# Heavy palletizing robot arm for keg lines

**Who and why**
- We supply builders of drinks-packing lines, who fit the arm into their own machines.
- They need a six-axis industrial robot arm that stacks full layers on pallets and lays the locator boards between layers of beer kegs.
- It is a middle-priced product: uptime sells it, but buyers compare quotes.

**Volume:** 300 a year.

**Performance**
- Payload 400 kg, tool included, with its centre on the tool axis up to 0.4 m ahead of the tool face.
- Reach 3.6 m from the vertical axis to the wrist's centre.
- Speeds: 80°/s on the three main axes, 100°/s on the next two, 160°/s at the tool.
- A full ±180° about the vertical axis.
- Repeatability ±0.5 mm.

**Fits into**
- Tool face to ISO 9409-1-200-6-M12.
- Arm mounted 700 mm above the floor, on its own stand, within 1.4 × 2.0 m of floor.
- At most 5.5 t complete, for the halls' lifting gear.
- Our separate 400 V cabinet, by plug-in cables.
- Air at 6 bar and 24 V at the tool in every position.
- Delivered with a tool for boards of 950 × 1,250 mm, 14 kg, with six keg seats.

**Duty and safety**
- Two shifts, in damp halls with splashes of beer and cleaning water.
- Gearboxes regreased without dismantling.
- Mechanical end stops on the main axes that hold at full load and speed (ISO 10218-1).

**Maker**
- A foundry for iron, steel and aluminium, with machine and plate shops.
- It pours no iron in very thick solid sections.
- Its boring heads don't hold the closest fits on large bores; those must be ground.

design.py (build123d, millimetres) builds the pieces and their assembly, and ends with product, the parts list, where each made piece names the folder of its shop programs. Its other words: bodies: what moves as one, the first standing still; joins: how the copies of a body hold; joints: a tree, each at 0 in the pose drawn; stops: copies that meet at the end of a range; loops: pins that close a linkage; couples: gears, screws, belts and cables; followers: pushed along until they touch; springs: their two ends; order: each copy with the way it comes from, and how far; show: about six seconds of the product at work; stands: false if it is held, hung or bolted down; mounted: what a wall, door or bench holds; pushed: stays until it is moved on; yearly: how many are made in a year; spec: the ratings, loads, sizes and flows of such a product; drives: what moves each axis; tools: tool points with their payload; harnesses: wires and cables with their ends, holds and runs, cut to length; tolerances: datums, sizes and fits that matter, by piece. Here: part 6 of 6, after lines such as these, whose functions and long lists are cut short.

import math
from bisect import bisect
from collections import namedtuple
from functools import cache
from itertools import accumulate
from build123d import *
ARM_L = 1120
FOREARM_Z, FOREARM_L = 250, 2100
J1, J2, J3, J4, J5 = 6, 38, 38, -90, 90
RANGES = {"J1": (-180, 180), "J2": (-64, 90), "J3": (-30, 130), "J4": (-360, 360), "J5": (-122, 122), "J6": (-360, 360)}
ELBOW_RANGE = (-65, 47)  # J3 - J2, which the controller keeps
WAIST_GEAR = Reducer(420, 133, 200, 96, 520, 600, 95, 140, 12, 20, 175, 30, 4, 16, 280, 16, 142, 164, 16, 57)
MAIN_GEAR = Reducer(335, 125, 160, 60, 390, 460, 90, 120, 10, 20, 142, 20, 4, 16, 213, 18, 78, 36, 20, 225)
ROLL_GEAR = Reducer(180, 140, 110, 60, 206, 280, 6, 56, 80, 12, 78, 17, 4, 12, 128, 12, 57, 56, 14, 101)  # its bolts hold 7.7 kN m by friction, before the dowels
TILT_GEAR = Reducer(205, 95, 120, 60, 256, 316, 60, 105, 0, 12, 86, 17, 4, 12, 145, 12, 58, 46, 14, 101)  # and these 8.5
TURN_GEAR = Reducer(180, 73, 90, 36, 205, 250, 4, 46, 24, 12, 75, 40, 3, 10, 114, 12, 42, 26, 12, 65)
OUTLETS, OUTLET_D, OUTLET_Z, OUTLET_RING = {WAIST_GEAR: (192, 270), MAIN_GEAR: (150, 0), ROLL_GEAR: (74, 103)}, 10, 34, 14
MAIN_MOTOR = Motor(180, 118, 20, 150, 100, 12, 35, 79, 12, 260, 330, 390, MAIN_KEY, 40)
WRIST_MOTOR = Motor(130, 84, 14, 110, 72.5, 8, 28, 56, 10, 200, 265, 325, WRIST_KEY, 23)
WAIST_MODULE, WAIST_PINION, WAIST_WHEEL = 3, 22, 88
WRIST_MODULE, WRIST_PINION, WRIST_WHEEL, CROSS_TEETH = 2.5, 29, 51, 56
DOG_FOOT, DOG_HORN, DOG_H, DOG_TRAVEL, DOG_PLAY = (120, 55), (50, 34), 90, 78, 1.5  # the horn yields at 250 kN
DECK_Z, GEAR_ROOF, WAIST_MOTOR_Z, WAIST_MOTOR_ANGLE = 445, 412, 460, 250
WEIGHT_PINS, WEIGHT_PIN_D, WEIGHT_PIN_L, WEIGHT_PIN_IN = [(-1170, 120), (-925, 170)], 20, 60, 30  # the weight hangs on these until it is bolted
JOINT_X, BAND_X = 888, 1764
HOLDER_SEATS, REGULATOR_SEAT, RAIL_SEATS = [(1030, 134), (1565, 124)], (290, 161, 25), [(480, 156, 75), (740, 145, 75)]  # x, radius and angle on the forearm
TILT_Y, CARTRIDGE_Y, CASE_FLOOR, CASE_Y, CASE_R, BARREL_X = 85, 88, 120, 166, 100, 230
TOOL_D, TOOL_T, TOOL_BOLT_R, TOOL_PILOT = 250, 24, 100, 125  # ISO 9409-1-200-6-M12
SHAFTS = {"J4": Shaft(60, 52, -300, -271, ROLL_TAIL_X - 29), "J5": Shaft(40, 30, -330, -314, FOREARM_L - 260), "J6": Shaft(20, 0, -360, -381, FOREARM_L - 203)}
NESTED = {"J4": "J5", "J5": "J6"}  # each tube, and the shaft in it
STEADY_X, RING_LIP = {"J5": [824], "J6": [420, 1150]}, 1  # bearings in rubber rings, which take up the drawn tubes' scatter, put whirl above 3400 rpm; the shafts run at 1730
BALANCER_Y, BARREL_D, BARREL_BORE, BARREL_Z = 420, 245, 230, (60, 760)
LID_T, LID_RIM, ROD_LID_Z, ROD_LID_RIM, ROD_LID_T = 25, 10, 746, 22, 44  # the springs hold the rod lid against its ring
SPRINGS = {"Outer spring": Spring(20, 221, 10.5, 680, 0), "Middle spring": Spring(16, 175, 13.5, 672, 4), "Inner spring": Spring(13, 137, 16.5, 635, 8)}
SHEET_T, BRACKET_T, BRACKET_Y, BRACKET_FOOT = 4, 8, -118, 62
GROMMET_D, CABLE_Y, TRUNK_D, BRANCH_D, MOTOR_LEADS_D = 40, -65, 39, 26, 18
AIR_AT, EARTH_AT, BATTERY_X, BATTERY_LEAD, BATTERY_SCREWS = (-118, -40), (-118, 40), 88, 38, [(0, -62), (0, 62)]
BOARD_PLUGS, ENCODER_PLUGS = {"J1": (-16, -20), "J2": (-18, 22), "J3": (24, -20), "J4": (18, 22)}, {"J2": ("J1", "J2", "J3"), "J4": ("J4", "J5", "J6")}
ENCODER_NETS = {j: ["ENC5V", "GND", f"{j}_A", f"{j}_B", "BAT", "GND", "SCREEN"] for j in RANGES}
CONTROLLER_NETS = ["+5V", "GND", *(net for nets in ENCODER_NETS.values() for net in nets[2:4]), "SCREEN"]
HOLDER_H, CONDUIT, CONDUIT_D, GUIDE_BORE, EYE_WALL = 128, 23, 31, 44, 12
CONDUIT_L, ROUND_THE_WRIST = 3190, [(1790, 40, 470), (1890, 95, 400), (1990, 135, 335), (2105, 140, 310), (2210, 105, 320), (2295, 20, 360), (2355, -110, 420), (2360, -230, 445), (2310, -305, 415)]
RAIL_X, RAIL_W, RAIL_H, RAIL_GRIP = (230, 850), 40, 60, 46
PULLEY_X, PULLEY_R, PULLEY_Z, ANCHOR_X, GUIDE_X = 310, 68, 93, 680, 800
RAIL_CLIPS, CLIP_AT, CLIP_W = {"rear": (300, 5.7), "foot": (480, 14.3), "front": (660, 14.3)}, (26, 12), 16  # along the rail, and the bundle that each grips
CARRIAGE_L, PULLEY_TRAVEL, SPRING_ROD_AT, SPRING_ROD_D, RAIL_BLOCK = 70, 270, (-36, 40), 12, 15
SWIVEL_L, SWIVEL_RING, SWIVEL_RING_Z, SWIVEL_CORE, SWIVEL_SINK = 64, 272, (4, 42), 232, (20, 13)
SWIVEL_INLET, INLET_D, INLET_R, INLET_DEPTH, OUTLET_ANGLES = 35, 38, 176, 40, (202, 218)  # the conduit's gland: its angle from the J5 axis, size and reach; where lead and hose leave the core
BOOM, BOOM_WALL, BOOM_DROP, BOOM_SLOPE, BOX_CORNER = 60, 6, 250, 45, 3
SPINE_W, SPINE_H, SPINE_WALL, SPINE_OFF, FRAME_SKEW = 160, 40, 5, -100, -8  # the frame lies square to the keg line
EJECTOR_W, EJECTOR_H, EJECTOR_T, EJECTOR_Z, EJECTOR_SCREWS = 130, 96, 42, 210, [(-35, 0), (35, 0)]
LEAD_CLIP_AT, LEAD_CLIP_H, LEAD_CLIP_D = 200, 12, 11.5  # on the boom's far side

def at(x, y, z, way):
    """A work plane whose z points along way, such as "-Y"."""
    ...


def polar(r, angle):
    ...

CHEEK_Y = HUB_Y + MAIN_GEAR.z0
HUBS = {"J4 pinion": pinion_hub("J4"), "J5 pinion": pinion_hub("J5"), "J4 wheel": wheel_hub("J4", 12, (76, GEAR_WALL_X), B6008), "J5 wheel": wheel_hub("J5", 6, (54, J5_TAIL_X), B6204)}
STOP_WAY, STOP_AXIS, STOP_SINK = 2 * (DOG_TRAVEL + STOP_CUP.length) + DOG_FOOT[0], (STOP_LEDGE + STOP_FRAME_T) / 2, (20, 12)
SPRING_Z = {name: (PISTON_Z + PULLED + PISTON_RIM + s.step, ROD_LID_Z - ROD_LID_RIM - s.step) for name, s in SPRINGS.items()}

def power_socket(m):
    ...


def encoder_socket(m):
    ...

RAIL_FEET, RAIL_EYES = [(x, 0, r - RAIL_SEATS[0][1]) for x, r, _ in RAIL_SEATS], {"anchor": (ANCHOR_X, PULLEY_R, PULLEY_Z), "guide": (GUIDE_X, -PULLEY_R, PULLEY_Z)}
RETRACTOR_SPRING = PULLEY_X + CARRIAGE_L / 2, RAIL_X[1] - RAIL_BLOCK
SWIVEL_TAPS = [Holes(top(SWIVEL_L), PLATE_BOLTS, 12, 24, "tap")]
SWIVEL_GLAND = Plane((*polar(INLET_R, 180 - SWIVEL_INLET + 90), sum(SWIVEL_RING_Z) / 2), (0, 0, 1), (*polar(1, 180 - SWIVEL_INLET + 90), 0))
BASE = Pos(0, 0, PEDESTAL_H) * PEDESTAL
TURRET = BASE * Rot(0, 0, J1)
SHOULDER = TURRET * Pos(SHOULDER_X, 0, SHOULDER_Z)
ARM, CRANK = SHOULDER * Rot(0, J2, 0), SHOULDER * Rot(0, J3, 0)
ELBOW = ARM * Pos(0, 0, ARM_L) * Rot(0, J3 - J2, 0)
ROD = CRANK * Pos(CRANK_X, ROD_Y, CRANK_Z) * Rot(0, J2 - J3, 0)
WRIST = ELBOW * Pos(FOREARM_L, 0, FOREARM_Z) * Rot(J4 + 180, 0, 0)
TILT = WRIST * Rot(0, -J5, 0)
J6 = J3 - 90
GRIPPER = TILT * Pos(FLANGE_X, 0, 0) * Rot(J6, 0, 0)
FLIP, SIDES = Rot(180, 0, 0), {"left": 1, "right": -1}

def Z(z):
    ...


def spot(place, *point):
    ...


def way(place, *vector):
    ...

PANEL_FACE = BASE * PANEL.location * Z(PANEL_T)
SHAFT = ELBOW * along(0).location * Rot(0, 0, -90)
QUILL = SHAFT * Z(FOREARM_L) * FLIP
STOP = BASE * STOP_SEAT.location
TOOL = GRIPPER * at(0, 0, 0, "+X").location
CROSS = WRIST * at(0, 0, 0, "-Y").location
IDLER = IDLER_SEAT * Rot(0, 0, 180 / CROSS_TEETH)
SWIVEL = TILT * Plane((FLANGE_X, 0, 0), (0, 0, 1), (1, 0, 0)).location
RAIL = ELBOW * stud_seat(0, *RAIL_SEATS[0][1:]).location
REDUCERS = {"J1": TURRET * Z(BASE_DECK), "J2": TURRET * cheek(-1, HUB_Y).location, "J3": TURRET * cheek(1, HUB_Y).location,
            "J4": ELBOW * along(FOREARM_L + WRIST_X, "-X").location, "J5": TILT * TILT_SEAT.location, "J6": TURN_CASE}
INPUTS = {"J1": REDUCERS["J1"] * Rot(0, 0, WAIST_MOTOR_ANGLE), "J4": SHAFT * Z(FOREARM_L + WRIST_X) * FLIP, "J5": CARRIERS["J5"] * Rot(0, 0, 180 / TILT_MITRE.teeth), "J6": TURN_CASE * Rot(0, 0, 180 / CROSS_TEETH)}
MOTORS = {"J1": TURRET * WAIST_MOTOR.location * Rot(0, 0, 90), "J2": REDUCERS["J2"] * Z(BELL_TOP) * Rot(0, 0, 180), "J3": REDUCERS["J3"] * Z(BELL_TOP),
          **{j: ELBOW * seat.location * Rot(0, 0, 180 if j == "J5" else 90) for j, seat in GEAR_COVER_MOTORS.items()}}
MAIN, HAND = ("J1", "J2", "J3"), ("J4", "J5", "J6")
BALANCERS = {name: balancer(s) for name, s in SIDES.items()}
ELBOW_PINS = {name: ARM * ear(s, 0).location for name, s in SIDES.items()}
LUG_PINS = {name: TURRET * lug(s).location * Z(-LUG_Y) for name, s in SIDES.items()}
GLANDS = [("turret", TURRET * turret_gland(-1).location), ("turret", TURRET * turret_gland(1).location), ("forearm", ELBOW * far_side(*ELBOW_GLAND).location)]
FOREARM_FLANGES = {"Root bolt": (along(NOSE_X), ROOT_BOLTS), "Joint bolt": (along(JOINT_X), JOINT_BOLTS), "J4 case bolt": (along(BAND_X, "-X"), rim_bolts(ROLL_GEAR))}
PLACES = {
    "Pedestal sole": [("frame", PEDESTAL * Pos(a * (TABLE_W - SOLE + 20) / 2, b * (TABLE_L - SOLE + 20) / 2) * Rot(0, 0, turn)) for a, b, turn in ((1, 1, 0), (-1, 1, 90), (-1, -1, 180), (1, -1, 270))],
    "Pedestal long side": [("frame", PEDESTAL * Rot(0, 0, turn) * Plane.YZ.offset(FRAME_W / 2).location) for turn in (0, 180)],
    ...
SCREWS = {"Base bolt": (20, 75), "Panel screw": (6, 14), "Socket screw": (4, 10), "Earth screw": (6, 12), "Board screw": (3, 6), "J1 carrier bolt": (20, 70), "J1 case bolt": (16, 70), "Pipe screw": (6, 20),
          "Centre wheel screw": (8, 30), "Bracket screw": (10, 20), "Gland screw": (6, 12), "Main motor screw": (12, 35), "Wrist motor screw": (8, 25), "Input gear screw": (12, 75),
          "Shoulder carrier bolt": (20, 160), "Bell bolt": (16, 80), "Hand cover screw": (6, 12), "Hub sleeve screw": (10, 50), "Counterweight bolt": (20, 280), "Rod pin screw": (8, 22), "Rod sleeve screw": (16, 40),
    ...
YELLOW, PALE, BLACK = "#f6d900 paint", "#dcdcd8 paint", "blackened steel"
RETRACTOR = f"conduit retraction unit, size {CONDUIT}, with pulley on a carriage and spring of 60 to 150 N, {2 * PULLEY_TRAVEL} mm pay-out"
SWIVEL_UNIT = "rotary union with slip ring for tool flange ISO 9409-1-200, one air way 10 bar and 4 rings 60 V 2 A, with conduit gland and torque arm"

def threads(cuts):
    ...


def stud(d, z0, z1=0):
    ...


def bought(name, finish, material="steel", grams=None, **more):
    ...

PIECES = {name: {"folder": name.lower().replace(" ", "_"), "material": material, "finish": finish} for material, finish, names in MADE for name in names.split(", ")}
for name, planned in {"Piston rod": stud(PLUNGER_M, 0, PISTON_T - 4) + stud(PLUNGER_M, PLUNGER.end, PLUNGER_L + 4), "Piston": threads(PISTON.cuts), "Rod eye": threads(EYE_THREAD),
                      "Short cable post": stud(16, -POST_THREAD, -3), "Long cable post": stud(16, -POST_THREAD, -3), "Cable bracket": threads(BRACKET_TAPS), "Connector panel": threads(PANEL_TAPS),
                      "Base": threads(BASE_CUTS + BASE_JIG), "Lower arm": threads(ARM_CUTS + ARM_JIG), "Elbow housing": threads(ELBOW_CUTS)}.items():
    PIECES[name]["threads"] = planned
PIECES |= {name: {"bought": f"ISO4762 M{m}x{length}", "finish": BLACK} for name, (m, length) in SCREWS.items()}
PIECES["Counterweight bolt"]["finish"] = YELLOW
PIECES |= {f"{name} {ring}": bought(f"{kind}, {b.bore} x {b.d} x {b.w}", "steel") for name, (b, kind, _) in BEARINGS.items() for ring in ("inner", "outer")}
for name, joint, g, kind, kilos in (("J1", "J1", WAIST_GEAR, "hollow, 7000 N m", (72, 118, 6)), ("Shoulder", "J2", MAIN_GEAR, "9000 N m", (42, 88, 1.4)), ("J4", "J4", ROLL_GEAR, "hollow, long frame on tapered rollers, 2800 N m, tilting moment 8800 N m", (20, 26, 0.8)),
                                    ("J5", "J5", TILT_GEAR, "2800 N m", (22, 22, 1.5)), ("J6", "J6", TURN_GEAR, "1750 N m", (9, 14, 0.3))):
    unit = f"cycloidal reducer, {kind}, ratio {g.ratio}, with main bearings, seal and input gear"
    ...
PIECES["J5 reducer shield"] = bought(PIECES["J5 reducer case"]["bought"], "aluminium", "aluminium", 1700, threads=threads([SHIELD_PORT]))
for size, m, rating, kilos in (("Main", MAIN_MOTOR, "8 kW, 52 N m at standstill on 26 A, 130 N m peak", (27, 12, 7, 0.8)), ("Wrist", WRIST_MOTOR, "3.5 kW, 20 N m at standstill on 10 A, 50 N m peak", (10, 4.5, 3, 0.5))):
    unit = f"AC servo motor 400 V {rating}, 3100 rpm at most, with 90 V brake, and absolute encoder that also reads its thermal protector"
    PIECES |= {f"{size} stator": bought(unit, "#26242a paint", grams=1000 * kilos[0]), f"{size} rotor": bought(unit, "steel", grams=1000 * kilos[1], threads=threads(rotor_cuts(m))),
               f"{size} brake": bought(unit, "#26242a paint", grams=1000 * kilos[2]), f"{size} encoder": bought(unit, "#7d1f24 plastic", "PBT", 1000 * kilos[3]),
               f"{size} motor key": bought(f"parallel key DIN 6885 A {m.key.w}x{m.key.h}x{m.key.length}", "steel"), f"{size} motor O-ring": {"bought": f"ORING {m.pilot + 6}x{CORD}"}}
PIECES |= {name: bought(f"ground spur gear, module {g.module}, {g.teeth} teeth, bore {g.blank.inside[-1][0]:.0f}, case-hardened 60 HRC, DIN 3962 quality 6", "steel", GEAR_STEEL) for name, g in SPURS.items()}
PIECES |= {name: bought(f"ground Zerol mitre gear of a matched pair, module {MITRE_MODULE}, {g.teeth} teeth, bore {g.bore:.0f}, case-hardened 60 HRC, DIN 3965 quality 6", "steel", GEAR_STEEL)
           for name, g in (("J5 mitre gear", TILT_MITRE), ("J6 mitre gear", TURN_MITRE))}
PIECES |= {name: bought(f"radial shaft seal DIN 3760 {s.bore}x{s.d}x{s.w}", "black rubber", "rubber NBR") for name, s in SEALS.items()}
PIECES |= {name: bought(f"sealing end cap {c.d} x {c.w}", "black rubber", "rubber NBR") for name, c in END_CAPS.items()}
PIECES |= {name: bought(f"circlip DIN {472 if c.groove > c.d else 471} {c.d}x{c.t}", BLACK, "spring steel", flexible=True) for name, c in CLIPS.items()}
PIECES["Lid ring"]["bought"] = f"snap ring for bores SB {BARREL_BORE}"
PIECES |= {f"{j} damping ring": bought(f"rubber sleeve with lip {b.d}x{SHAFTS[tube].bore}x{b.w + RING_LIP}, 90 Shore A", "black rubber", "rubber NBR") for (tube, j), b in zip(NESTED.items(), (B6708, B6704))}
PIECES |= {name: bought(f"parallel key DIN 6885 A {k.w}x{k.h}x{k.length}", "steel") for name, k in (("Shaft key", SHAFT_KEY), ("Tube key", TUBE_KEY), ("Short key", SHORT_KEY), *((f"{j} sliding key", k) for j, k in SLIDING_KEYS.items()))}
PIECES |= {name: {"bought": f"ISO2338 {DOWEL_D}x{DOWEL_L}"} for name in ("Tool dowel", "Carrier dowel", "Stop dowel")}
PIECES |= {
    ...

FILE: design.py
    "Retractor rail": bought(RETRACTOR, "aluminium", "aluminium", 2200), "Retractor pulley": bought(RETRACTOR, "#4a484e plastic", "PA6", 900), "Retractor spring": bought(RETRACTOR, BLACK, "spring steel", 120),
    "Hose guide": bought(f"sliding guide {GUIDE_BORE} mm, flared, on M12 stand-off", "black plastic", "PA6", 260, threads=stud(12, -14)),
    "Lead clip": bought(f"hinged cable clip {LEAD_CLIP_D} mm on M6 stud", "black plastic", "PA6", 8, threads=stud(6, -BOOM_WALL)),
    "Swivel core": bought(SWIVEL_UNIT, BLACK, "aluminium", 5600, threads=threads(SWIVEL_TAPS)), "Swivel ring": bought(SWIVEL_UNIT, BLACK, "aluminium", 2100),
    "Locator board": bought("keg locator board for six kegs", "#cfe01c plastic", "HDPE", 14000, prop=True)}


def copies(name, *numbers):
    return [f"{name}-{k}" for k in numbers or range(1, len(PLACES[name]) + 1)]


def place_of(copy):
    name, _, k = copy.rpartition("-")
    return PLACES[name][int(k) - 1][1]


BODIES = {"frame": []}
for name, places in PLACES.items():
    for copy, (link, _) in zip(copies(name), places):
        BODIES.setdefault(link, []).append(copy)

# What each bearing's inner and outer ring is pressed to; None: that ring slides in its seat
BEARING_SEATS = {
    "Thin bearing": [("J1 input gear-1", None)] * 2 + [("Cartridge-1", None)],
    "Hub bearing": [("Hub sleeve-1", None)],
    "Elbow bearing": [(None, "Elbow housing-1")] * 2,  # the cones of elbow and rod slide on their pins, so that the shims can preload them
    "Rod bearing": [(None, "Link rod-1")] * 4,
    "Eye bearing": [(f"{pin}-{k}", f"{eye}-{k}") for k in (1, 2) for pin, eye in (("Elbow pin", "Barrel eye"), ("Lug pin", "Rod eye"))],
    "J4 shaft bearing": [("J4 drive shaft-1", None), (None, "Forearm root-1"), (None, "Forearm tube-1")],
    "J6 tail bearing": [("J6 drive shaft-1", None)],
    "Quill bearing": [("J5 coupling-1", None)],
    "Stub bearing": [("J6 stub shaft-1", None)],
    "Needle bearing": [("J6 stub shaft-1", None)],
    "J5 bearing": [("J5 quill-1", None), ("J5 input gear-1", "J5 reducer carrier-1")],
    "J6 bearing": [(shaft, None) for shaft in (*copies("Cross shaft", 1, 1, 2, 2), *copies("J6 input gear", 1, 1), "J5 input gear-1", "J6 drive shaft-1")]}
PRESSED = [(f"{name} {ring}-{k}", seat) for name, seats in BEARING_SEATS.items() for k, pair in enumerate(seats, 1) for ring, seat in zip(("inner", "outer"), pair) if seat]
PRESSED += [(copy, f"{seat}-1") for name, seat in (
    ("Base dowel", "Pedestal top"), ("Weight pin", "Crank"), ("Stop dowel", "Base"), ("Board standoff", "Connector panel"), ("Lead grommet", "Connector panel"), ("Pipe seal", "Turret"), ("Lug pin", "Turret"),
    ("Rod seal", "Link rod"), ("Elbow seal", "Elbow housing"), ("Elbow end cap", "Elbow housing"), ("J5 shaft seal", "J4 drive shaft"), ("J6 shaft seal", "J5 drive shaft"), ("Carrier dowel", "Wrist body"),
    ("Tilt seal", "Tilt housing"), ("J4 input gear", "J4 drive shaft"), ("J6 coupling", "J6 stub shaft")) for copy in copies(name)]
PRESSED += [pair for name, seats in (
    ("Tool dowel", ["Tool flange-1", "Swivel core-1"]), ("Forearm dowel", ["Elbow housing-1", "Forearm root-1"]), ("J4 shaft seal", ["Elbow housing-1", "Forearm tube-1"]), ("Wrist end cap", ["Wrist body-1", "J6 reducer carrier-1"]),
    ("Rod bush", copies("Rod lid")), ("Rod wiper", copies("Rod lid")), ("Shoulder end cap", copies("Shoulder reducer carrier")), ("Cross gear", copies("Cross shaft")),
    ("J5 mitre gear", ["J5 quill-1", "J5 input gear-1"]), ("J6 mitre gear", ["J6 stub shaft-1", *copies("Cross shaft"), "J6 input gear-1"])) for pair in zip(copies(name), seats)]
PRESSED += [(f"{name}-1", f"{name} hub-1") for name in HUBS] + [(f"{j} wheel hub-1", f"{j} drive shaft-1") for j in NESTED] + [("J6 wheel-1", "J6 drive shaft-1")]
PRESSED += [(ring, f"{tube} drive shaft-1") for tube, j in zip(HAND, HAND[1:]) for ring in copies(f"{j} damping ring")]
GLUED = [(copy, f"{j} drive shaft-1") for j in STEADY_X for copy in copies(f"{j} shaft bearing inner")]
GLUED += [("J5 tail bearing inner-1", "J5 drive shaft-1")]
GLUED += [pair for j in STEADY_X for pair in zip(copies(f"{j} damping ring"), copies(f"{j} shaft bearing outer"))]
CLAMPED = {"base": ("Trunk clamp-1", "Long cable post-1"), "axis": ("Trunk clamp-2", "Short cable post-1"), "waist": ("Trunk clamp-3", "Short cable post-2"), "hub": ("Branch clamp-1", "Short cable post-3"),
           "arm foot": ("Branch clamp-2", "Long cable post-2"), "arm head": ("Branch clamp-3", "Long cable post-3"), "elbow": ("Branch clamp-4", "Short cable post-4")}
# MAG fillet welds on the pedestal and the balancers, TIG on the gripper
WELDED = [*zip(copies("Pedestal sole"), copies("Pedestal long side", 1, 2, 2, 1)), *zip(copies("Pedestal sole"), copies("Pedestal short side", 1, 1, 2, 2))]
WELDED += [(a, b) for a in copies("Pedestal long side") for b in copies("Pedestal short side") + copies("Pedestal rib")]
WELDED += [(a, "Pedestal top-1") for a in copies("Pedestal long side") + copies("Pedestal short side") + copies("Pedestal rib")]
WELDED += [(f"{a}-{k}", f"{b}-{k}") for k in (1, 2) for a, b in (("Barrel eye", "Top lid"), ("Top lid", "Balancer barrel"))]
WELDED += [("Tool plate-1", "Gripper boom-1"), ("Gripper boom-1", "Gripper spine-1"), ("Gripper mast-1", "Gripper spine-1"), ("Gripper spine-1", "Cup arm-1"), ("Gripper spine-1", "Cup arm-2")]


def hinge(name, fixed, moves, place, **more):
    return {"name": name, "type": "hinge", "on": fixed, "moves": moves, "at": spot(place), "axis": way(place), **more}


POSE = {"J1": J1, "J2": J2, "J3": J3, "J4": J4, "J5": J5, "J6": J6}
ABOUT_Y = at(0, 0, 0, "+Y").location


def axis(name, fixed, moves, place, **more):
    return hinge(name, fixed, moves, place, range=[end - POSE[name] for end in RANGES[name]], **more)


# J2 and J3 each have their whole range only while the other follows it
# Cups stand about a degree past both ends of J2 and of the elbow, and past J3's upper end; at its lower end J3 rests on the stops of elbow and J2
JOINTS = [
    axis("J1", "frame", "turret", REDUCERS["J1"] * Z(WAIST_GEAR.z0)),
    axis("J2", "turret", "arm", SHOULDER * ABOUT_Y * Z(-CHEEK_Y), after={"J3": 13 - J3}),
    axis("J3", "turret", "crank", SHOULDER * ABOUT_Y * Z(CHEEK_Y), after={"J2": 50 - J2}),
    hinge("elbow", "arm", "forearm", ELBOW * ABOUT_Y, range=[end - J3 + J2 for end in ELBOW_RANGE]),
    hinge("rod pivot", "crank", "rod", ROD * ABOUT_Y),
    axis("J4", "forearm", "wrist", SHAFT * Z(BAND_X)),
    axis("J5", "wrist", "tilt", CROSS),
    axis("J6", "tilt", "flange", TOOL * Z(-2 * TOOL_T)),
    *(hinge(f"{side} balancer", "arm", f"{side} barrel", p * ABOUT_Y) for side, p in BALANCERS.items()),
    *(hinge(f"{side} stroke", f"{side} barrel", f"{side} plunger", p * Z(ROD_LID_Z - ROD_LID_RIM), type="slide") for side, p in BALANCERS.items()),
    hinge("stop dog", "frame", "stop dog", STOP * at(0, 0, STOP_AXIS, "+X").location, type="slide", range=[-DOG_TRAVEL, DOG_TRAVEL]),
    hinge("retractor", "forearm", "retractor", RAIL * at(PULLEY_X, 0, RAIL_H - RAIL_W / 2, "+X").location, type="slide", range=[0, PULLEY_TRAVEL]),
    *(hinge(f"{j} rotor", "turret" if j in MAIN else "forearm", f"{j} rotor", MOTORS[j]) for j in MOTORS),
    hinge("J1 input", "turret", "J1 input", TURRET * Z(GEAR_ROOF)),
    *(hinge(f"{j} shaft", "forearm", f"{j} shaft", SHAFT * Z(SHAFTS[j].rear)) for j in HAND),
    hinge("J5 input", "wrist", "J5 input", INPUTS["J5"]),
    hinge("J6 cross", "tilt", "J6 cross", CROSS * Z(CARTRIDGE_Y)),
    hinge("J6 idler", "tilt", "J6 idler", IDLER * Z(CARTRIDGE_Y)),
    hinge("J6 input", "tilt", "J6 input", INPUTS["J6"] * FLIP)]


def geared(follows, drive, ratio, *between, **more):
    return {"follows": follows, "drive": drive, "ratio": ratio, "between": list(between), **more}


# The wrist is coupled: the controller also turns the J5 and J6 shafts with J4, and the J6 shaft with J5, degree for degree. Each shaft follows its own axis only here
COUPLES = [
    geared("J1 input", "J1", WAIST_GEAR.ratio, "J1 input gear-1", "J1 reducer carrier-1", unit=True),
    geared("J1 rotor", "J1 input", -WAIST_WHEEL / WAIST_PINION, "J1 pinion-1", "Centre wheel-1"),
    geared("J2 rotor", "J2", -MAIN_GEAR.ratio, "Shoulder input gear-1", "Shoulder reducer carrier-1", unit=True),
    geared("J3 rotor", "J3", MAIN_GEAR.ratio, "Shoulder input gear-2", "Shoulder reducer carrier-2", unit=True),
    geared("J4 shaft", "J4", ROLL_GEAR.ratio, "J4 input gear-1", "J4 reducer carrier-1", unit=True),
    geared("J5 input", "J5", TILT_GEAR.ratio, "J5 input gear-1", "J5 reducer shield-1", unit=True),
    geared("J5 shaft", "J5 input", 1, "J5 mitre gear-1", "J5 mitre gear-2"),
    geared("J6 input", "J6", TURN_GEAR.ratio, "J6 input gear-1", "J6 reducer carrier-1", unit=True),
    geared("J6 idler", "J6 input", -1, "J6 mitre gear-3", "J6 mitre gear-4"),
    geared("J6 cross", "J6 idler", -1, "Cross gear-1", "Cross gear-2"),
    geared("J6 shaft", "J6 cross", 1, "J6 mitre gear-1", "J6 mitre gear-2"),
    *(geared(f"{j} rotor", f"{j} shaft", WRIST_WHEEL / WRIST_PINION, f"{j} pinion-1", f"{j} wheel-1") for j in HAND)]


# ---- Order of assembly

def step(what, toward, travel):
    return [{"put": what if isinstance(what, list) else [what], "from": toward, "travel": travel}]


def put(name, *numbers, side=1, travel=None):
    """Steps that bring copies in along their own axes; those that come the same way share a step."""
    ways = {}
    for copy in copies(name, *numbers):
        ways.setdefault(tuple(way(place_of(copy), 0, 0, side)), []).append(copy)
    return [s for toward, some in ways.items() for s in step(some, list(toward), travel or (SCREWS[name][1] + 20 if name in SCREWS else 60))]


def ring_of(name, middle, *numbers):
    """Screws or washers round a tube: each comes in from the side, then along its axis."""
    steps = []
    for copy in copies(name, *numbers):
        out = (middle.inverse() * place_of(copy)).position
        steps.append({"put": [copy], "path": [way(place_of(copy), 0, 0, SCREWS[name][1] + 4 if name in SCREWS else 1), way(middle, out.X, out.Y, 0)]})
    return steps


def flange_bolts(name):
    owners = [bolt for bolt in FOREARM_FLANGES for _ in PLACES[bolt]]
    return ring_of("Forearm washer", SHAFT, *(k for k, bolt in enumerate(owners, 1) if bolt == name)) + ring_of(name, SHAFT)


def into_wrist(copy, forward, *first):
    """In by the bore for the J5 reducer, then back onto the quill or the stub."""
    return {"put": [copy], "path": [*first, way(WRIST, forward, 0, 0), way(WRIST, 0, 180, 0)]}


def slid_on(clamp, link, reach):
    """A clamp that is brought in through its link's open end and slid onto its post."""
    return {"put": [clamp], "path": [way(link, 0, 61, 0), way(link, 0, 0, reach)]}


def bearing(name, k, side=1, travel=60):
    return step([f"{name} inner-{k}", f"{name} outer-{k}"], way(place_of(f"{name} inner-{k}"), 0, 0, side), travel)


def group(name, first, steps, toward, travel):
    return [{"group": name, "steps": [{"put": first}, *steps]}, *step(f"@{name}", toward, travel)]


def reducer(name, k=1):
    return [f"{name} reducer case-{k}", f"{name} reducer carrier-{k}"]


def motor(joint, gear):
    size, k = ("Main", MAIN.index(joint) + 1) if joint in MAIN else ("Wrist", HAND.index(joint) + 1)
    return (group(f"{joint} motor", [f"{size} {part}-{k}" for part in ("stator", "rotor", "brake", "encoder")], put(f"{size} motor O-ring", k, travel=100) + put(f"{size} motor key", k) + gear, way(MOTORS[joint]), 900 if joint == "J1" else 400)
            + put(f"{size} motor screw", *range(4 * k - 3, 4 * k + 1)))


def spring_unit(k, side):
    down, out = way(BALANCERS[side]), way(ELBOW_PINS[side])
    back = [-v for v in down]
    return group(f"{side} balancer unit", [f"Balancer barrel-{k}"],
                 group(f"{side} top", [f"Top lid-{k}"], step(f"Barrel eye-{k}", back, 40), back, 40)
                 + group(f"{side} piston", [f"Piston rod-{k}"], step(f"Piston-{k}", back, 40) + step(f"Guide ring-{k}", back, 40), down, 700)
                 + step([f"{spring}-{k}" for spring in SPRINGS], down, 800)
                 + group(f"{side} lid", [f"Rod lid-{k}"], step(f"Rod bush-{k}", back, 40) + step(f"Rod wiper-{k}", down, 40), down, 250)
                 + step(f"Lid ring-{k}", down, 200) + put("Breather", k) + put("Grease nipple", 2 * k + 1, 2 * k + 2)
                 + step(f"Rod eye-{k}", down, 40) + bearing("Eye bearing", 2 * k - 1) + bearing("Eye bearing", 2 * k), out, 450)


def small_mitre(k, *keys):
    return put("J6 mitre shim", k, side=-1) + put("Shaft key", *keys) + put("J6 mitre gear", k, side=-1) + put("Small end washer", k) + put("Small end screw", k)


def cartridge(k):
    return (group(f"cartridge {k}", [f"Cartridge-{k}"], bearing("J6 bearing", 2 * k - 1) + put("Cross shaft", k, travel=110) + bearing("J6 bearing", 2 * k) + small_mitre(k + 1, 3 + 2 * k, 4 + 2 * k), way(CROSS), 170)
            + put("Cartridge screw", *range(6 * k - 5, 6 * k + 1)))


def hubbed(name, travel=60):
    """A wrist gear goes onto its shaft."""
    if name not in HUBS:
        return put(name, side=-1, travel=travel)
    return group(f"{name} unit", [f"{name} hub-1"], put("Short key", 3 + list(HUBS).index(name)) + put(name, side=-1), way(place_of(f"{name}-1"), 0, 0, -1), travel)


def inner_shaft(j, wheel_key):
    """It goes into the tube round it from the front; then come its seals, its tail bearing and its wheel."""
    steadies = [s for k, x in enumerate(STEADY_X[j], 1)
                for s in group(f"{j} steady {k}", [f"{j} damping ring-{k}"], bearing(f"{j} shaft bearing", k, travel=20), FORE, SHAFTS[j].front - x + 10)]
    return [*group(f"{j} core", [f"{j} drive shaft-1"], steadies, FORE, 2250), *put(f"{j} shaft seal", travel=200), *bearing(f"{j} tail bearing", 1, travel=80),
            {"put": [wheel_key], "path": [way(SHAFT, 6, 0, 0), way(SHAFT, 0, 0, -80)]}, *hubbed(f"{j} wheel", 80)]


def gland(k):
    place = GLANDS[k - 1][1]
    return group(f"gland {k}", [GROMMETS[k - 1]], step(f"Gland plate-{2 * k - 1}", way(place, 0, 1, 0), 40) + step(f"Gland plate-{2 * k}", way(place, 0, -1, 0), 40), way(place), 40)


UP, DOWN, FORE, AFT, LEFT, RIGHT = [0, 0, 1], [0, 0, -1], way(SHAFT), way(SHAFT, 0, 0, -1), way(ARM, 0, 1, 0), way(ARM, 0, -1, 0)
GROMMETS = copies("Motor grommet") + copies("Wrist grommet")
# Base and turret are bolted together in a turning stand, before they go onto the pedestal. The drive shafts are fitted up on the bench, where a press can back them, and slide in as a pack;
# gears and hubs with bores from 40 go on at 120 C, and the small ones are drawn on by their screws. The wrist is a unit of its own, which slides onto the shafts' keys
ORDER = [
    {"put": copies("Pedestal sole")}, *step(copies("Pedestal long side"), UP, 50), *step(copies("Pedestal short side"), UP, 700), *step(copies("Pedestal rib"), UP, 200), *put("Pedestal top"), *put("Base dowel"),
    *group("waist", ["Turret-1"], [
        *put("Pipe seal"),
        *group("J1 reducer", reducer("J1"), [
            *put("Pipe O-ring"), *put("Outlet O-ring", 1), *put("Cable pipe", side=-1, travel=280), *put("Pipe screw"),
            *group("centre gear", ["J1 input gear-1"], [*put("Centre wheel"), *put("Centre wheel screw"), *bearing("Thin bearing", 1, side=-1), *bearing("Thin bearing", 2, side=-1)], UP, 150),
            *put("J1 O-ring", travel=130)], DOWN, 200),
        *put("J1 case bolt"),
        *group("base unit", ["Base-1"], [*put("Long cable post", 1, travel=330), *step("Trunk clamp-1", DOWN, 90), *put("Eyebolt"), *put("Taper plug", 1), *put("Stop dowel"),
                                         *group("stop", ["Stop frame-1"], step(copies("Stop cup"), UP, 60) + put("Stop cup screw"), UP, 140), *step("Stop dog-1", UP, 140), *put("Stop cover", travel=100), *put("Stop bolt")], DOWN, 200),
        *put("J1 carrier bolt")], UP, 60),
    *ring_of("Base bolt", BASE), *put("Crash cup", 1), *put("Shoulder cup"), *put("Crash cup screw", 1, 4, 5, travel=90),
    *group("bracket", ["Cable bracket-1"], put("Post washer") + put("Short cable post", 1, 2, 3, travel=130) + put("Post nut", side=-1, travel=110) + step(["Trunk clamp-2", "Trunk clamp-3", "Branch clamp-1"], LEFT, 90), UP, 900), *put("Bracket screw"),
    *motor("J1", put("J1 pinion", side=-1, travel=90) + put("Large end washer", 1) + put("Large end screw", 1)),
    *put("Grease plug", 1), *put("Thread cap", 1, 2),
    *group("shoulder", ["Lower arm-1"], [*put("Long cable post", 2, 3, travel=220), slid_on("Branch clamp-2", ARM, -700), slid_on("Branch clamp-3", ARM, 700), *put("Elbow buffer"),
                                         *put("Crash cup", 2, 3), *put("Crash cup screw", 2, 3, travel=90), *put("Taper plug", 2),
                                         *group("hub", ["Hub sleeve-1"], bearing("Hub bearing", 1), LEFT, 200), *put("Hub sleeve screw", travel=200),
                                         *group("crank unit", ["Crank-1"], put("Weight pin") + put("Taper plug", 3), LEFT, 300)], UP, 700),
    *(s for k, j in enumerate(MAIN[1:], 1) for s in group(f"{j} reducer", reducer("Shoulder", k), put("Shoulder end cap", k, side=-1) + put("Outlet O-ring", k + 1), way(REDUCERS[j]), 200)),
    *put("Shoulder carrier bolt"), *put("Shoulder O-ring"), *put("Motor bell"), *put("Bell bolt"), *put("Grease plug", 2, 3), *put("Lug pin"),
    *(s for k, j in enumerate(MAIN[1:], 1) for s in motor(j, put("Shoulder input gear", k, side=-1, travel=90) + put("Input gear screw", k))),
    *group("elbow unit", ["Elbow housing-1"], [*put("Elbow end cap", side=-1, travel=90), *bearing("Elbow bearing", 1), *bearing("Elbow bearing", 2), *put("Elbow seal"), *put("Grease nipple", 1, 2),
                                               *put("J4 shaft seal", 1, travel=170), *put("Short cable post", 4, travel=130), slid_on("Branch clamp-4", ELBOW, -400)], way(ARM), 300),
    *put("Elbow shim"), *put("Elbow pin", travel=140), *put("Elbow pin screw"),
    *group("link", ["Link rod-1"], [*(s for k in (1, 2, 3, 4) for s in bearing("Rod bearing", k)), *put("Rod seal")], way(ROD), 1400),
    *put("Rod pin", travel=200), *put("Rod pin screw"), *put("Rod shim", side=-1), *put("Rod sleeve", side=-1, travel=80), *put("Rod sleeve screw"),
    *put("Forearm dowel", 1), *group("root", ["Forearm root-1"], bearing("J4 shaft bearing", 2, travel=80) + put("Forearm circlip", 1), FORE, 40), *flange_bolts("Root bolt"),
    *put("Forearm dowel", 2), *group("tube", ["Forearm tube-1"], put("J4 shaft seal", 2, travel=170) + bearing("J4 shaft bearing", 3, travel=170) + put("Forearm circlip", 2, travel=170), FORE, 40), *flange_bolts("Joint bolt"),
    *group("shaft pack", ["J4 drive shaft-1"], [*bearing("J4 shaft bearing", 1), *put("Short key", 1), *hubbed("J4 wheel"), *inner_shaft("J5", "Tube key-1"), *inner_shaft("J6", "Shaft key-1"), *bearing("J6 bearing", 8)], AFT, 2300),
    {"put": ["Short key-2"], "path": [way(SHAFT, 6, 0, 0), way(SHAFT, 0, 0, 280)]}, *put("J4 input gear", side=-1, travel=290), *put("J5 sliding key"), *put("J6 sliding key"),
    *group("wrist unit", ["Wrist body-1"], [
        *bearing("J5 bearing", 1, travel=220), *put("Wrist circlip", travel=220),
        *group("quill", ["J5 quill-1"], [
            *group("stub", ["J6 stub shaft-1"], [*bearing("Stub bearing", 1), *put("Shaft key", 4), *put("J6 coupling")], AFT, 160),
            *bearing("Needle bearing", 1), *put("J6 mitre shim", 1, side=-1), *put("Shaft key", 3), *put("J5 coupling", travel=100), *put("Coupling screw"), *bearing("Quill bearing", 1)], AFT, 270),
        into_wrist("J5 mitre shim-1", 70), into_wrist("Shaft key-2", 70, way(QUILL, 4, 0, 0)), into_wrist("J5 mitre gear-1", 56), into_wrist("Quill circlip-1", 40),
        into_wrist("J6 mitre gear-1", 34), *put("Small end washer", 1, travel=130), *put("Small end screw", 1, travel=140), *put("Wrist end cap", 1),
        *put("Carrier dowel"), *group("J4 reducer", reducer("J4"), put("Outlet O-ring", 4), AFT, 80), *put("J4 carrier bolt"), *put("J4 O-ring", travel=120),
        *step("Tilt housing-1", way(TILT, 1, 0, 0), 300), *cartridge(1), *put("Tilt seal", travel=80), *bearing("Thin bearing", 3, travel=80), *cartridge(2),
        *put("Cross gear", 1, side=-1), *put("Cross gear", 2, side=-1), *put("Small end washer", 5, 6), *put("Small end screw", 5, 6), *put("Case gasket"), *put("Case cover"), *put("Case cover screw"),
        *group("J5 reducer", reducer("J5"), [*bearing("J5 bearing", 2), *put("J5 input gear", travel=170), *put("J5 mitre shim", 2, side=-1), *put("Shaft key", 9), *put("J5 mitre gear", 2, side=-1),
                                             *put("Large end washer", 2), *put("Large end screw", 2), *put("J5 O-ring", travel=130)], way(REDUCERS["J5"]), 140),
        *put("J5 carrier bolt"), *put("J5 case bolt"), *bearing("J6 bearing", 7), *put("J5 reducer shield"), *put("Wrist cap"), *put("Wrist cap screw"),
        *group("J6 reducer", reducer("J6"), [*bearing("J6 bearing", 5, travel=100), *put("J6 circlip", travel=80), *put("J6 input gear", travel=110), *bearing("J6 bearing", 6), *put("Wrist end cap", 2),
                                             *small_mitre(4, 10), *put("J6 O-ring", travel=90)], way(TOOL), 100),
        *put("J6 case bolt"), *put("Tool flange"), *put("Flange screw"), *put("Tool dowel", 1), *put("Grease plug", 6, 7, 8, travel=30), *put("Taper plug", 4, 6, travel=30)], FORE, 250),
    *flange_bolts("J4 case bolt"),
    {"group": "cover", "steps": [{"put": ["Gear cover-1"]}, *put("Cover O-ring"), *put("Tail shim")]},
    {"put": ["@cover"], "path": [way(ELBOW, -60, 0, 0), way(ELBOW, 0, 0, 400)]}, *put("Gear cover screw"), *put("Grease plug", 4, 5), *put("Taper plug", 5), *put("Earth washer", 2), *put("Earth screw", 2),
    *(s for k, j in enumerate(HAND, 1) for s in motor(j, hubbed(f"{j} pinion") + put("Pinion washer", k) + put(f"{j} pinion screw"))),
    *step("Left counterweight-1", LEFT, WEIGHT_PIN_L), *step("Right counterweight-1", RIGHT, WEIGHT_PIN_L), *put("Counterweight bolt"), *put("Thread cap", 3, 4),
    *(s for k, side in enumerate(SIDES, 1) for s in spring_unit(k, side)), *put("Pin washer"), *put("Pin screw"),
    *put("Junction box"), *put("Junction screw"), *step(["Retractor rail-1", "Retractor pulley-1", "Retractor spring-1"], way(RAIL), 60), *put("Retractor screw"), *put("Air regulator"), *put("Hose guide"),
    *gland(1), *gland(2), *gland(3), *put("Gland screw"),
    *group("panel", ["Connector panel-1"], [*put("Board standoff", side=-1), *put("Lead grommet", side=-1), *put("Power socket"), *put("Signal socket"), *put("Battery box"), *put("Socket screw"), *put("Air inlet"), *put("Earth washer", 1), *put("Earth screw", 1),
                                            *put("Encoder board"), *put("Board screw")], way(PANEL_FACE), 80),
    *put("Panel screw"), *put("Hand cover", travel=30), *put("Hand cover screw"),
    *group("swivel", ["Swivel core-1", "Swivel ring-1"], put("Tool dowel", 2), way(TOOL), 160), *put("Swivel screw"), *put("Torque arm screw"),
    *group("gripper", ["Gripper spine-1"], [*step(copies("Cup arm"), DOWN, 60), *put("Gripper mast"), *step("Gripper boom-1", UP, 60), *put("Tool plate", side=-1), *put("Vacuum cup", travel=80)], way(TOOL), 40),
    *put("Tool screw"), *put("Ejector", travel=30), *put("Ejector screw"), *put("Lead clip", travel=15), *step("Locator board-1", DOWN, 60)]


# ---- Wiring but for the hose pack on the forearm
# The cabinet holds the six servo amplifiers, the brake outputs and the contactors that its stop button opens; its two cables plug in at the base.
#   400 V three-phase from each amplifier, power socket to motor, at 2 N m an ampere: 26 A on J1 to J3 (10 mm2), 10 A on J4 to J6 (2.5 mm2); 2.5 times that for a second.
#     Each phase is a screened single core in PTFE, which bears the twist at J1 and the bundle's heat; the screens are clamped to the socket's housing and to the plugs' shells
#   90 V, 0.5 A for each brake, by a pair to the motor's plug; all brakes close when the stop circuit opens
#   5 V, 0.9 A, signal socket to encoder board (fuse 2 A), then 0.15 A to each encoder; supply, data and battery each have a twisted pair, and the board takes the screens to the panel
#   6 V from the battery box to the encoder board, which keeps the encoders counting while the cabinet is off
#   24 V, 0.2 A, signal socket to junction box to the swivel's rings to ejector: valve output and vacuum switch input (4 x 0.5)
#   Air, 6 bar: inlet, junction box, regulator, swivel, ejector; vacuum from there to the four cups

def port(copy, by, point=(0, 0, 0), out=(0, 0, 1), **more):
    return {"on": copy, "by": by, "at": spot(place_of(copy), *point), "out": way(place_of(copy), *out), **more}


def hold(link, point, along, **more):
    return {"at": spot(link, *point), "along": way(link, *Vector(along).normalized()), **more}


def tied(*run):
    return {"via": list(run), "cover": "ties"}


def sleeved(*run):
    return {"via": list(run), "cover": "braid"}


def via(link, *points):
    return [spot(link, *p) for p in points]


def hose(start, end, d=8):
    return {"kind": "black PU hose", "d": d, "from": start, "to": end}


MOTOR_OF = {j: (size, k, m) for size, joints, m in (("Main", MAIN, MAIN_MOTOR), ("Wrist", HAND, WRIST_MOTOR)) for k, j in enumerate(joints, 1)}
PHASES = {"Main": (10, 26), "Wrist": (2.5, 10)}  # mm2, A
TOOL_CORES = [("+24V", "brown", 0.2), ("VALVE", "white", 0.1), ("0V", "blue", 0.2), ("VACUUM", "black", 0.01)]


def angled(j, plug):
    """The way that the cable leaves a motor's power plug (0) or encoder plug (1)."""
    ways = {"J1": [way(TURRET, 0, 0.6, 0.8), UP], "J5": [way(ELBOW, 0, -1, 0)] * 2, **{k: [way(MOTORS[k], 0, 0, -1), way(MOTORS[k], 0.8 * s, 0, -0.6)] for k, s in (("J2", 1), ("J3", -1), ("J4", -1), ("J6", -1))}}
    return ways[j][plug]


def motor_cables(n, j):
    """The socket's first 12 contacts are its heavy ones."""
    mm2, amps = PHASES[MOTOR_OF[j][0]]
    ends = {"from": "power", "to": f"{j} motor"}
    signal = zip(ENCODER_NETS[j], ("brown", "white", "green", "yellow", "pink", "grey", "screen"), (0.15, 0.15, 0.02, 0.02, 0.01, 0.01, 0))
    return [*({"kind": f"1x{mm2} screened PTFE robot cable", **ends, "cores": [[f"{j}_{phase}", str(4 * n + k), str(k), "black", amps]]} for k, phase in enumerate("UVW", 1)),
            {"kind": "2x0.5 robot cable", **ends, "cores": [[f"{j}_BRAKE", str(25 + 2 * n), "5", "white", 0.5], [f"{j}_BRAKE0", str(26 + 2 * n), "6", "blue", 0.5]]},
            {"kind": "3x2x0.25 screened twisted pair robot cable", "d": 4.8, "from": "main encoders" if j in MAIN else "wrist encoders", "to": f"{j} encoder",
             "cores": [[net, str(7 * (n % 3) + k), str(k), colour, a] for k, (net, colour, a) in enumerate(signal, 1)]}]


def tool_cable(start, end, first=0):
    return {"kind": "4x0.5 robot cable", "from": start, "to": end, "cores": [[net, str(first + k), str(k), colour, a] for k, (net, colour, a) in enumerate(TOOL_CORES, 1)]}


ARM_HARNESS = {
    "name": "Arm", "after": "Hose guide-2",
    "ends": {
        "power": port("Power socket-1", "heavy-duty 40", (0, 0, -16), DOWN, drawn="Power socket-1", amps=40, mm2=10),
        "signal": port("Signal socket-1", "heavy-duty 40", (0, 0, -16), DOWN, drawn="Signal socket-1", amps=10, keyed="coding pins"),
        "earth": port("Earth screw-1", "ring M6", (0, 0, -1), (0, 1, 0), row=way(place_of("Earth screw-1"))),
        "elbow earth": port("Earth screw-2", "ring M6", (0, 0, -1), (-0.97, 0.243, 0), row=way(place_of("Earth screw-2"))),
        "air": port("Air inlet-1", "fitting", (0, 0, -18), DOWN),
        "controller": {"board": "Encoder board-1", "ref": "J1"},
        **{name: {"board": "Encoder board-1", "ref": ref, "keyed": "coloured housings"} for name, ref in zip(("main encoders", "wrist encoders"), ENCODER_PLUGS)},
        **{f"{j} motor": port(f"{size} brake-{k}", f"M{m.plug} 6", power_socket(m), (0, 1, 0), keyed="insert turned for each axis", exit=angled(j, 0)) for j, (size, k, m) in MOTOR_OF.items()},
        **{f"{j} encoder": port(f"{size} encoder-{k}", "M12 8", encoder_socket(m), (0, 1, 0), keyed="coloured rings", exit=angled(j, 1)) for j, (size, k, m) in MOTOR_OF.items()},
        "tool": port("Junction box-1", "M12 4", (-10, -42, 21), (0, -1, 0)),
        "tool air": port("Junction box-1", "fitting", (40, -42, 21), (0, -1, 0))},
    "holds": {
        **{name: hold(place_of(clamp), (0, 0, 0), UP, by=clamp) for name, (clamp, _) in CLAMPED.items()},
        **{f"{name} gland": hold(GLANDS[k][1], (0, 0, SHEET_T / 2), UP, by=GROMMETS[k], after=f"@gland {k + 1}") for k, name in enumerate(("J2", "J3", "wrist"))},
        "panel fork": hold(BASE, (-275, -110, 62), (1, -2, -0.2)),
        "wrist fork": hold(ELBOW, (-290, -232, 285), (-1, 0, 0))},
    "runs": [
        tied("power", 300, "panel fork"), ["signal", 280, "panel fork"], tied("main encoders", 260, "panel fork"), tied("wrist encoders", 260, "panel fork"), ["air", 350, "panel fork"],
        # The service loop lies half round the base's wall, and lets the panel come 200 off with all its leads on
        tied("panel fork", 800, *via(BASE, (-215, -225, 45), (-40, -322, 30), (170, -282, 35), (262, -175, 55)), "base"),
        ["power", 100, "earth"], ["signal", 140, "controller"],
        # The trunk's cores hang loose for 0.7 m along the J1 axis: 255 degrees a metre at the ends of its range, where the thickest, 7 mm across, bear 285
        ["base", 1000, *via(BASE, (200, -25, 40), (105, 15, 25), (25, 10, 85), (0, 0, 300), (0, 0, 450)), "axis"],
        sleeved("axis", 435, *via(TURRET, (0, -45, 860), (-140, -50, 880)), "J1 motor"), ["axis", 405, *via(TURRET, (0, -50, 880), (-110, -125, 920)), "J1 encoder"],
        tied("axis", 330, *via(TURRET, (70, -42, 835), (125, -62, 760)), "waist"),
        sleeved("waist", 450, *via(TURRET, (250, -114, 545), (215, -250, 595)), "J2 gland"),
        sleeved("waist", 580, *via(TURRET, (205, -10, 530), (225, 80, 515), (230, 160, 515), (210, 260, 590)), "J3 gland"),
        *(sleeved(f"{j} gland", 485, *via(TURRET, (240, s * 475, 660), (380, s * 600, 765)), f"{j} motor") for j, s in (("J2", -1), ("J3", 1))),
        *([f"{j} gland", 570, *via(TURRET, (240, s * 475, 660), (320, s * 600, 785)), f"{j} encoder"] for j, s in (("J2", -1), ("J3", 1))),
        tied("waist", 385, *via(TURRET, (235, -55, 570), (325, -62, 640)), "hub"), ["hub", 540, *via(SHOULDER, (0, CABLE_Y, 0)), "arm foot"],
        tied("arm foot", 345, "arm head"), ["arm head", 710, *via(ELBOW, (0, CABLE_Y, 0)), "elbow"],
        tied("elbow", 300, *via(ELBOW, (20, -70, 255), (-60, -90, 295)), "wrist gland", 245, *via(ELBOW, (-140, -248, 290)), "wrist fork"),
        ["wrist gland", 330, *via(ELBOW, (-70, -228, 335), (40, -160, 440)), "tool"], ["wrist gland", 410, *via(ELBOW, (-60, -232, 330), (80, -150, 440)), "tool air"],
        *(sleeved("wrist fork", length, *via(ELBOW, *points), end) for end, length, points in (
            ("J4 motor", 365, [(-480, -160, 185)]), ("J5 motor", 530, [(-480, -195, 360), (-595, -90, 410)]), ("J6 motor", 315, []))),
        *(["wrist fork", length, *via(ELBOW, *points), end] for end, length, points in (
            ("J4 encoder", 440, [(-560, -125, 205)]), ("J5 encoder", 530, [(-520, -195, 365), (-660, -80, 395)]), ("J6 encoder", 405, [(-580, -190, 340)]), ("elbow earth", 225, [(-385, -205, 250)])))],
    "wires": [["PE", "power.40", "earth.1", "4 mm2 green-yellow"], ["PE", "power.39", "elbow earth.1", "4 mm2 green-yellow flex"],
              *(["PE", f"power.{4 * n + 4}", f"{j} motor.4", f"{PHASES[size][0]} mm2 green-yellow PTFE"] for n, (j, (size, _, _)) in enumerate(MOTOR_OF.items()))],
    "cables": [*(cable for n, j in enumerate(MOTOR_OF) for cable in motor_cables(n, j)), tool_cable("signal", "tool", 20), hose("air", "tool air"),
               {"kind": "7x2x0.25 screened twisted pair cable", "d": 6.4, "from": "signal", "to": "controller",
                "cores": [[net, str(k), str(k), "screen" if net == "SCREEN" else ("blue", "white")[k % 2], 0.9 if k < 3 else 0.02] for k, net in enumerate(CONTROLLER_NETS, 1)]}]}
BATTERY_HARNESS = {
    "name": "Battery",
    "ends": {"cells": port("Battery box-1", "lead", (0, BATTERY_LEAD, 0), DOWN, pitch=2), "board": {"board": "Encoder board-1", "ref": "J3"}},
    "runs": [{"via": ["cells", 130, *via(PANEL_FACE, (BATTERY_X + 8, 10, -62)), "board"], "cover": "twisted"}],
    "wires": [["CELLS", "cells.1", "board.1", "AWG22 red", 0.01], ["GND", "cells.2", "board.2", "AWG22 black", 0.01]]}
AIR_LINK = {
    "name": "Air link",
    "ends": {"box": port("Junction box-1", "fitting", (40, 42, 21), (0, 1, 0)), "regulator": port("Air regulator-1", "fitting", (-45, 0, 44), (-1, 0, 0))},
    "runs": [["box", 250, *via(ELBOW, (150, 135, 415)), "regulator"]],
    "cables": [hose("box", "regulator")]}

# Only the anchor and the swivel's gland clamp the conduit: it slides through the three guides, and draws the pulley along its rail against the spring as J4 and J5 turn.
# Behind the anchor, lead and hose lie in one braid under the rail
HOSE_PACK = {
    "name": "Hose pack",
    "ends": {"box": port("Junction box-1", "M12 4", (58, 25, 21), (1, 0, 0)), "regulator": port("Air regulator-1", "fitting", (45, 0, 44), (1, 0, 0)),
             "swivel": port("Swivel ring-1", "lead", SWIVEL_GLAND.offset(-INLET_DEPTH).origin, SWIVEL_GLAND.z_dir)},
    "holds": {**{name: hold(RAIL, (x, *CLIP_AT), (1, 0, 0), by="Retractor rail-1") for name, (x, _) in RAIL_CLIPS.items()},
              "anchor": hold(RAIL, RAIL_EYES["anchor"], (1, 0, 0), by="Retractor rail-1"), "gland": hold(SWIVEL * SWIVEL_GLAND.location, (0, 0, -10), UP, by="Swivel ring-1")},
    "runs": [["box", 165, *via(RAIL, (232, 30, 14)), "rear", 182, "foot"], ["regulator", 210, "foot"],
             sleeved("foot", 181, "front", 200, *via(RAIL, (ANCHOR_X + 65, 45, 50)), "anchor"),
             {"via": ["anchor", CONDUIT_L, *via(RAIL, *((PULLEY_X + x, y, PULLEY_Z) for x, y in (polar(PULLEY_R + 2, a) for a in range(90, 271, 45)))),
                      *via(RAIL * Pos(RAIL_EYES["guide"]), (-60, 0, 0), (0, 0, 0), (60, 0, 0)),
                      *via(ELBOW, *((x + lead, 0, FOREARM_Z + r + HOLDER_H) for x, r in HOLDER_SEATS for lead in (-60, 0, 60))),
                      *via(ELBOW, *ROUND_THE_WRIST), "gland"], "cover": f"conduit {CONDUIT}"},
             ["gland", INLET_DEPTH - 10, "swivel"]],
    "cables": [tool_cable("box", "swivel"), hose("regulator", "swivel")]}
OUTLETS = [((*polar(TOOL_D / 2, a), (SWIVEL_RING_Z[1] + SWIVEL_L) / 2 + 1), (*polar(1, a), 0)) for a in OUTLET_ANGLES]
GRIPPER_LINES = {
    "name": "Gripper supply",
    "ends": {"rings": port("Swivel core-1", "M12 4", *OUTLETS[0]), "union": port("Swivel core-1", "fitting", *OUTLETS[1]),
             "valve": port("Ejector-1", "M12 4", (50, -EJECTOR_H / 2, EJECTOR_T / 2), (0, -1, 0)), "ejector": port("Ejector-1", "fitting", (25, -EJECTOR_H / 2, EJECTOR_T / 2), (0, -1, 0))},
    "holds": {"boom": hold(place_of("Lead clip-1"), (0, 0, LEAD_CLIP_H), (1, 0, 0), by="Lead clip-1")},
    "runs": [*([end, length, *via(GRIPPER, (110, -160, -105)), "boom"] for end, length in (("rings", 275), ("union", 290))),
             *(["boom", length, *via(GRIPPER, (310, -40, -195)), end] for end, length in (("valve", 210), ("ejector", 250)))],
    "cables": [tool_cable("rings", "valve"), hose("union", "ejector")]}
VACUUM_PORTS = [((-45, -EJECTOR_H / 2, EJECTOR_T / 2), (0, -1, 0)), ((-20, -EJECTOR_H / 2, EJECTOR_T / 2), (0, -1, 0)), ((EJECTOR_W / 2, -25, 11), (1, 0, 0)), ((EJECTOR_W / 2, -25, 31), (1, 0, 0))]
VACUUM_LINES = [{
    "name": f"Vacuum {k}",
    "ends": {"ejector": port("Ejector-1", "fitting", *outlet), "cup": port(f"Vacuum cup-{k}", "fitting", (0, 0, -SPINE_H - 8), (0, 0, -1))},
    "runs": [["ejector", length, "cup"]],
    "cables": [hose("ejector", "cup")]} for k, (outlet, length) in enumerate(zip(VACUUM_PORTS, (165, 205, 375, 385)), 1)]
HARNESSES = [ARM_HARNESS, BATTERY_HARNESS, AIR_LINK, HOSE_PACK, GRIPPER_LINES, *VACUUM_LINES]

product = {
    "name": "Six-axis palletizing robot, 400 kg, 3.6 m reach",
    "yearly": 300,
    "pieces": PIECES,
    "bodies": BODIES,
    "joins": [[*pair, "press"] for pair in PRESSED] + [[*pair, "weld"] for pair in WELDED] + [[*pair, "glue"] for pair in GLUED] + [[*pair, "clamp"] for pair in CLAMPED.values()],
    "joints": JOINTS,
    "loops": [{"between": ["rod", "forearm"], "at": spot(ROD, 0, 0, ARM_L), "axis": LEFT},
              *({"between": [f"{side} plunger", "turret"], "at": spot(p, 0, 0, BALANCER_Y), "axis": LEFT} for side, p in LUG_PINS.items())],
    "couples": COUPLES,
    "followers": [{"joint": "stop dog", "between": ["Stop dog-1", "Turret-1"], "pushed": True}],
    "stops": [*({"joint": "stop dog", "at": s * DOG_TRAVEL, "between": ["Stop dog-1", cup]} for s, cup in zip((1, -1), copies("Stop cup"))),
              *({"joint": "retractor", "at": end, "between": ["Retractor pulley-1", "Retractor rail-1"]} for end in (0, PULLEY_TRAVEL))],
    "springs": [*({"copy": f"{spring}-{k}", "from": [f"{side} barrel", spot(p, 0, 0, z1)], "to": [f"{side} plunger", spot(p, 0, 0, z0)]}
                  for k, (side, p) in enumerate(BALANCERS.items(), 1) for spring, (z0, z1) in SPRING_Z.items()),
                {"copy": "Retractor spring-1", "from": ["forearm", spot(RAIL, RETRACTOR_SPRING[1], *SPRING_ROD_AT)], "to": ["retractor", spot(RAIL, RETRACTOR_SPRING[0], *SPRING_ROD_AT)]}],
    # Weight and payload ask 15 kN m of J2, of which the balancers leave 8.2 at most to the drive, and 6.5 kN m of J3 with the gripper and 400 kg on the flange; the peak is for speeding up.
    # 400 kg at the wrist's limit of 0.7 m ask 6.9 kN m of J3 with the forearm level and 8.1 at 30 degrees down, which its motor holds with 36 of its 52 N m; the empty arm asks 4.9 the other way
    "drives": [
        {"joint": "J1", "by": ["Main stator-1", "Main rotor-1"], "rated": 7000, "peak": 17500, "speed": 80, "brake": True},
        {"joint": "J2", "by": ["Main stator-2", "Main rotor-2"], "rated": 9000, "peak": 22500, "speed": 80, "brake": True},
        {"joint": "J3", "by": ["Main stator-3", "Main rotor-3"], "rated": 9000, "peak": 22500, "speed": 80, "brake": True},
        {"joint": "J4", "by": ["Wrist stator-1", "Wrist rotor-1"], "rated": 2740, "peak": 6800, "speed": 100, "brake": True},
        {"joint": "J5", "by": ["Wrist stator-2", "Wrist rotor-2"], "rated": 2740, "peak": 6800, "speed": 100, "brake": True, "with": "J4"},
        {"joint": "J6", "by": ["Wrist stator-3", "Wrist rotor-3"], "rated": 1720, "peak": 4300, "speed": 160, "brake": True, "with": "J5"}],
    "tools": [{"on": "Tool flange-1", "at": spot(TOOL), "payload_kg": 400}],
    # These dowel holes are drilled small and reamed through both pieces once they are bolted together
    "tolerances": {"together": [["Wrist body", "J4 reducer carrier"], ["Wrist body", "J5 reducer carrier"], ["Base", "Stop frame"]]},
    "harnesses": HARNESSES,
    "order": ORDER,
    "show": [{"move": {"J1": 0, "J2": -30, "J3": -38, "J6": -38}, "seconds": 1.2},
             {"move": {"J1": -95, "J5": -45}, "seconds": 1.4},
             {"move": {"J2": 10, "J3": -15, "J4": -90, "J5": -20, "J6": 52}, "seconds": 1.2},
             {"move": {"J1": 90, "J2": -30, "J3": -38, "J4": 0, "J5": 0, "J6": -38}, "seconds": 2.4},
             {"move": {"J1": 0, "J2": 0, "J3": 0, "J6": 0}, "seconds": 1.4}],
    "stands": False,
    "mounted": copies("Pedestal sole"),
    "spec": {"grams": 4_070_000,
             "volts": 400, "mates": [["Tool flange-1", "PCD 200"]]}}
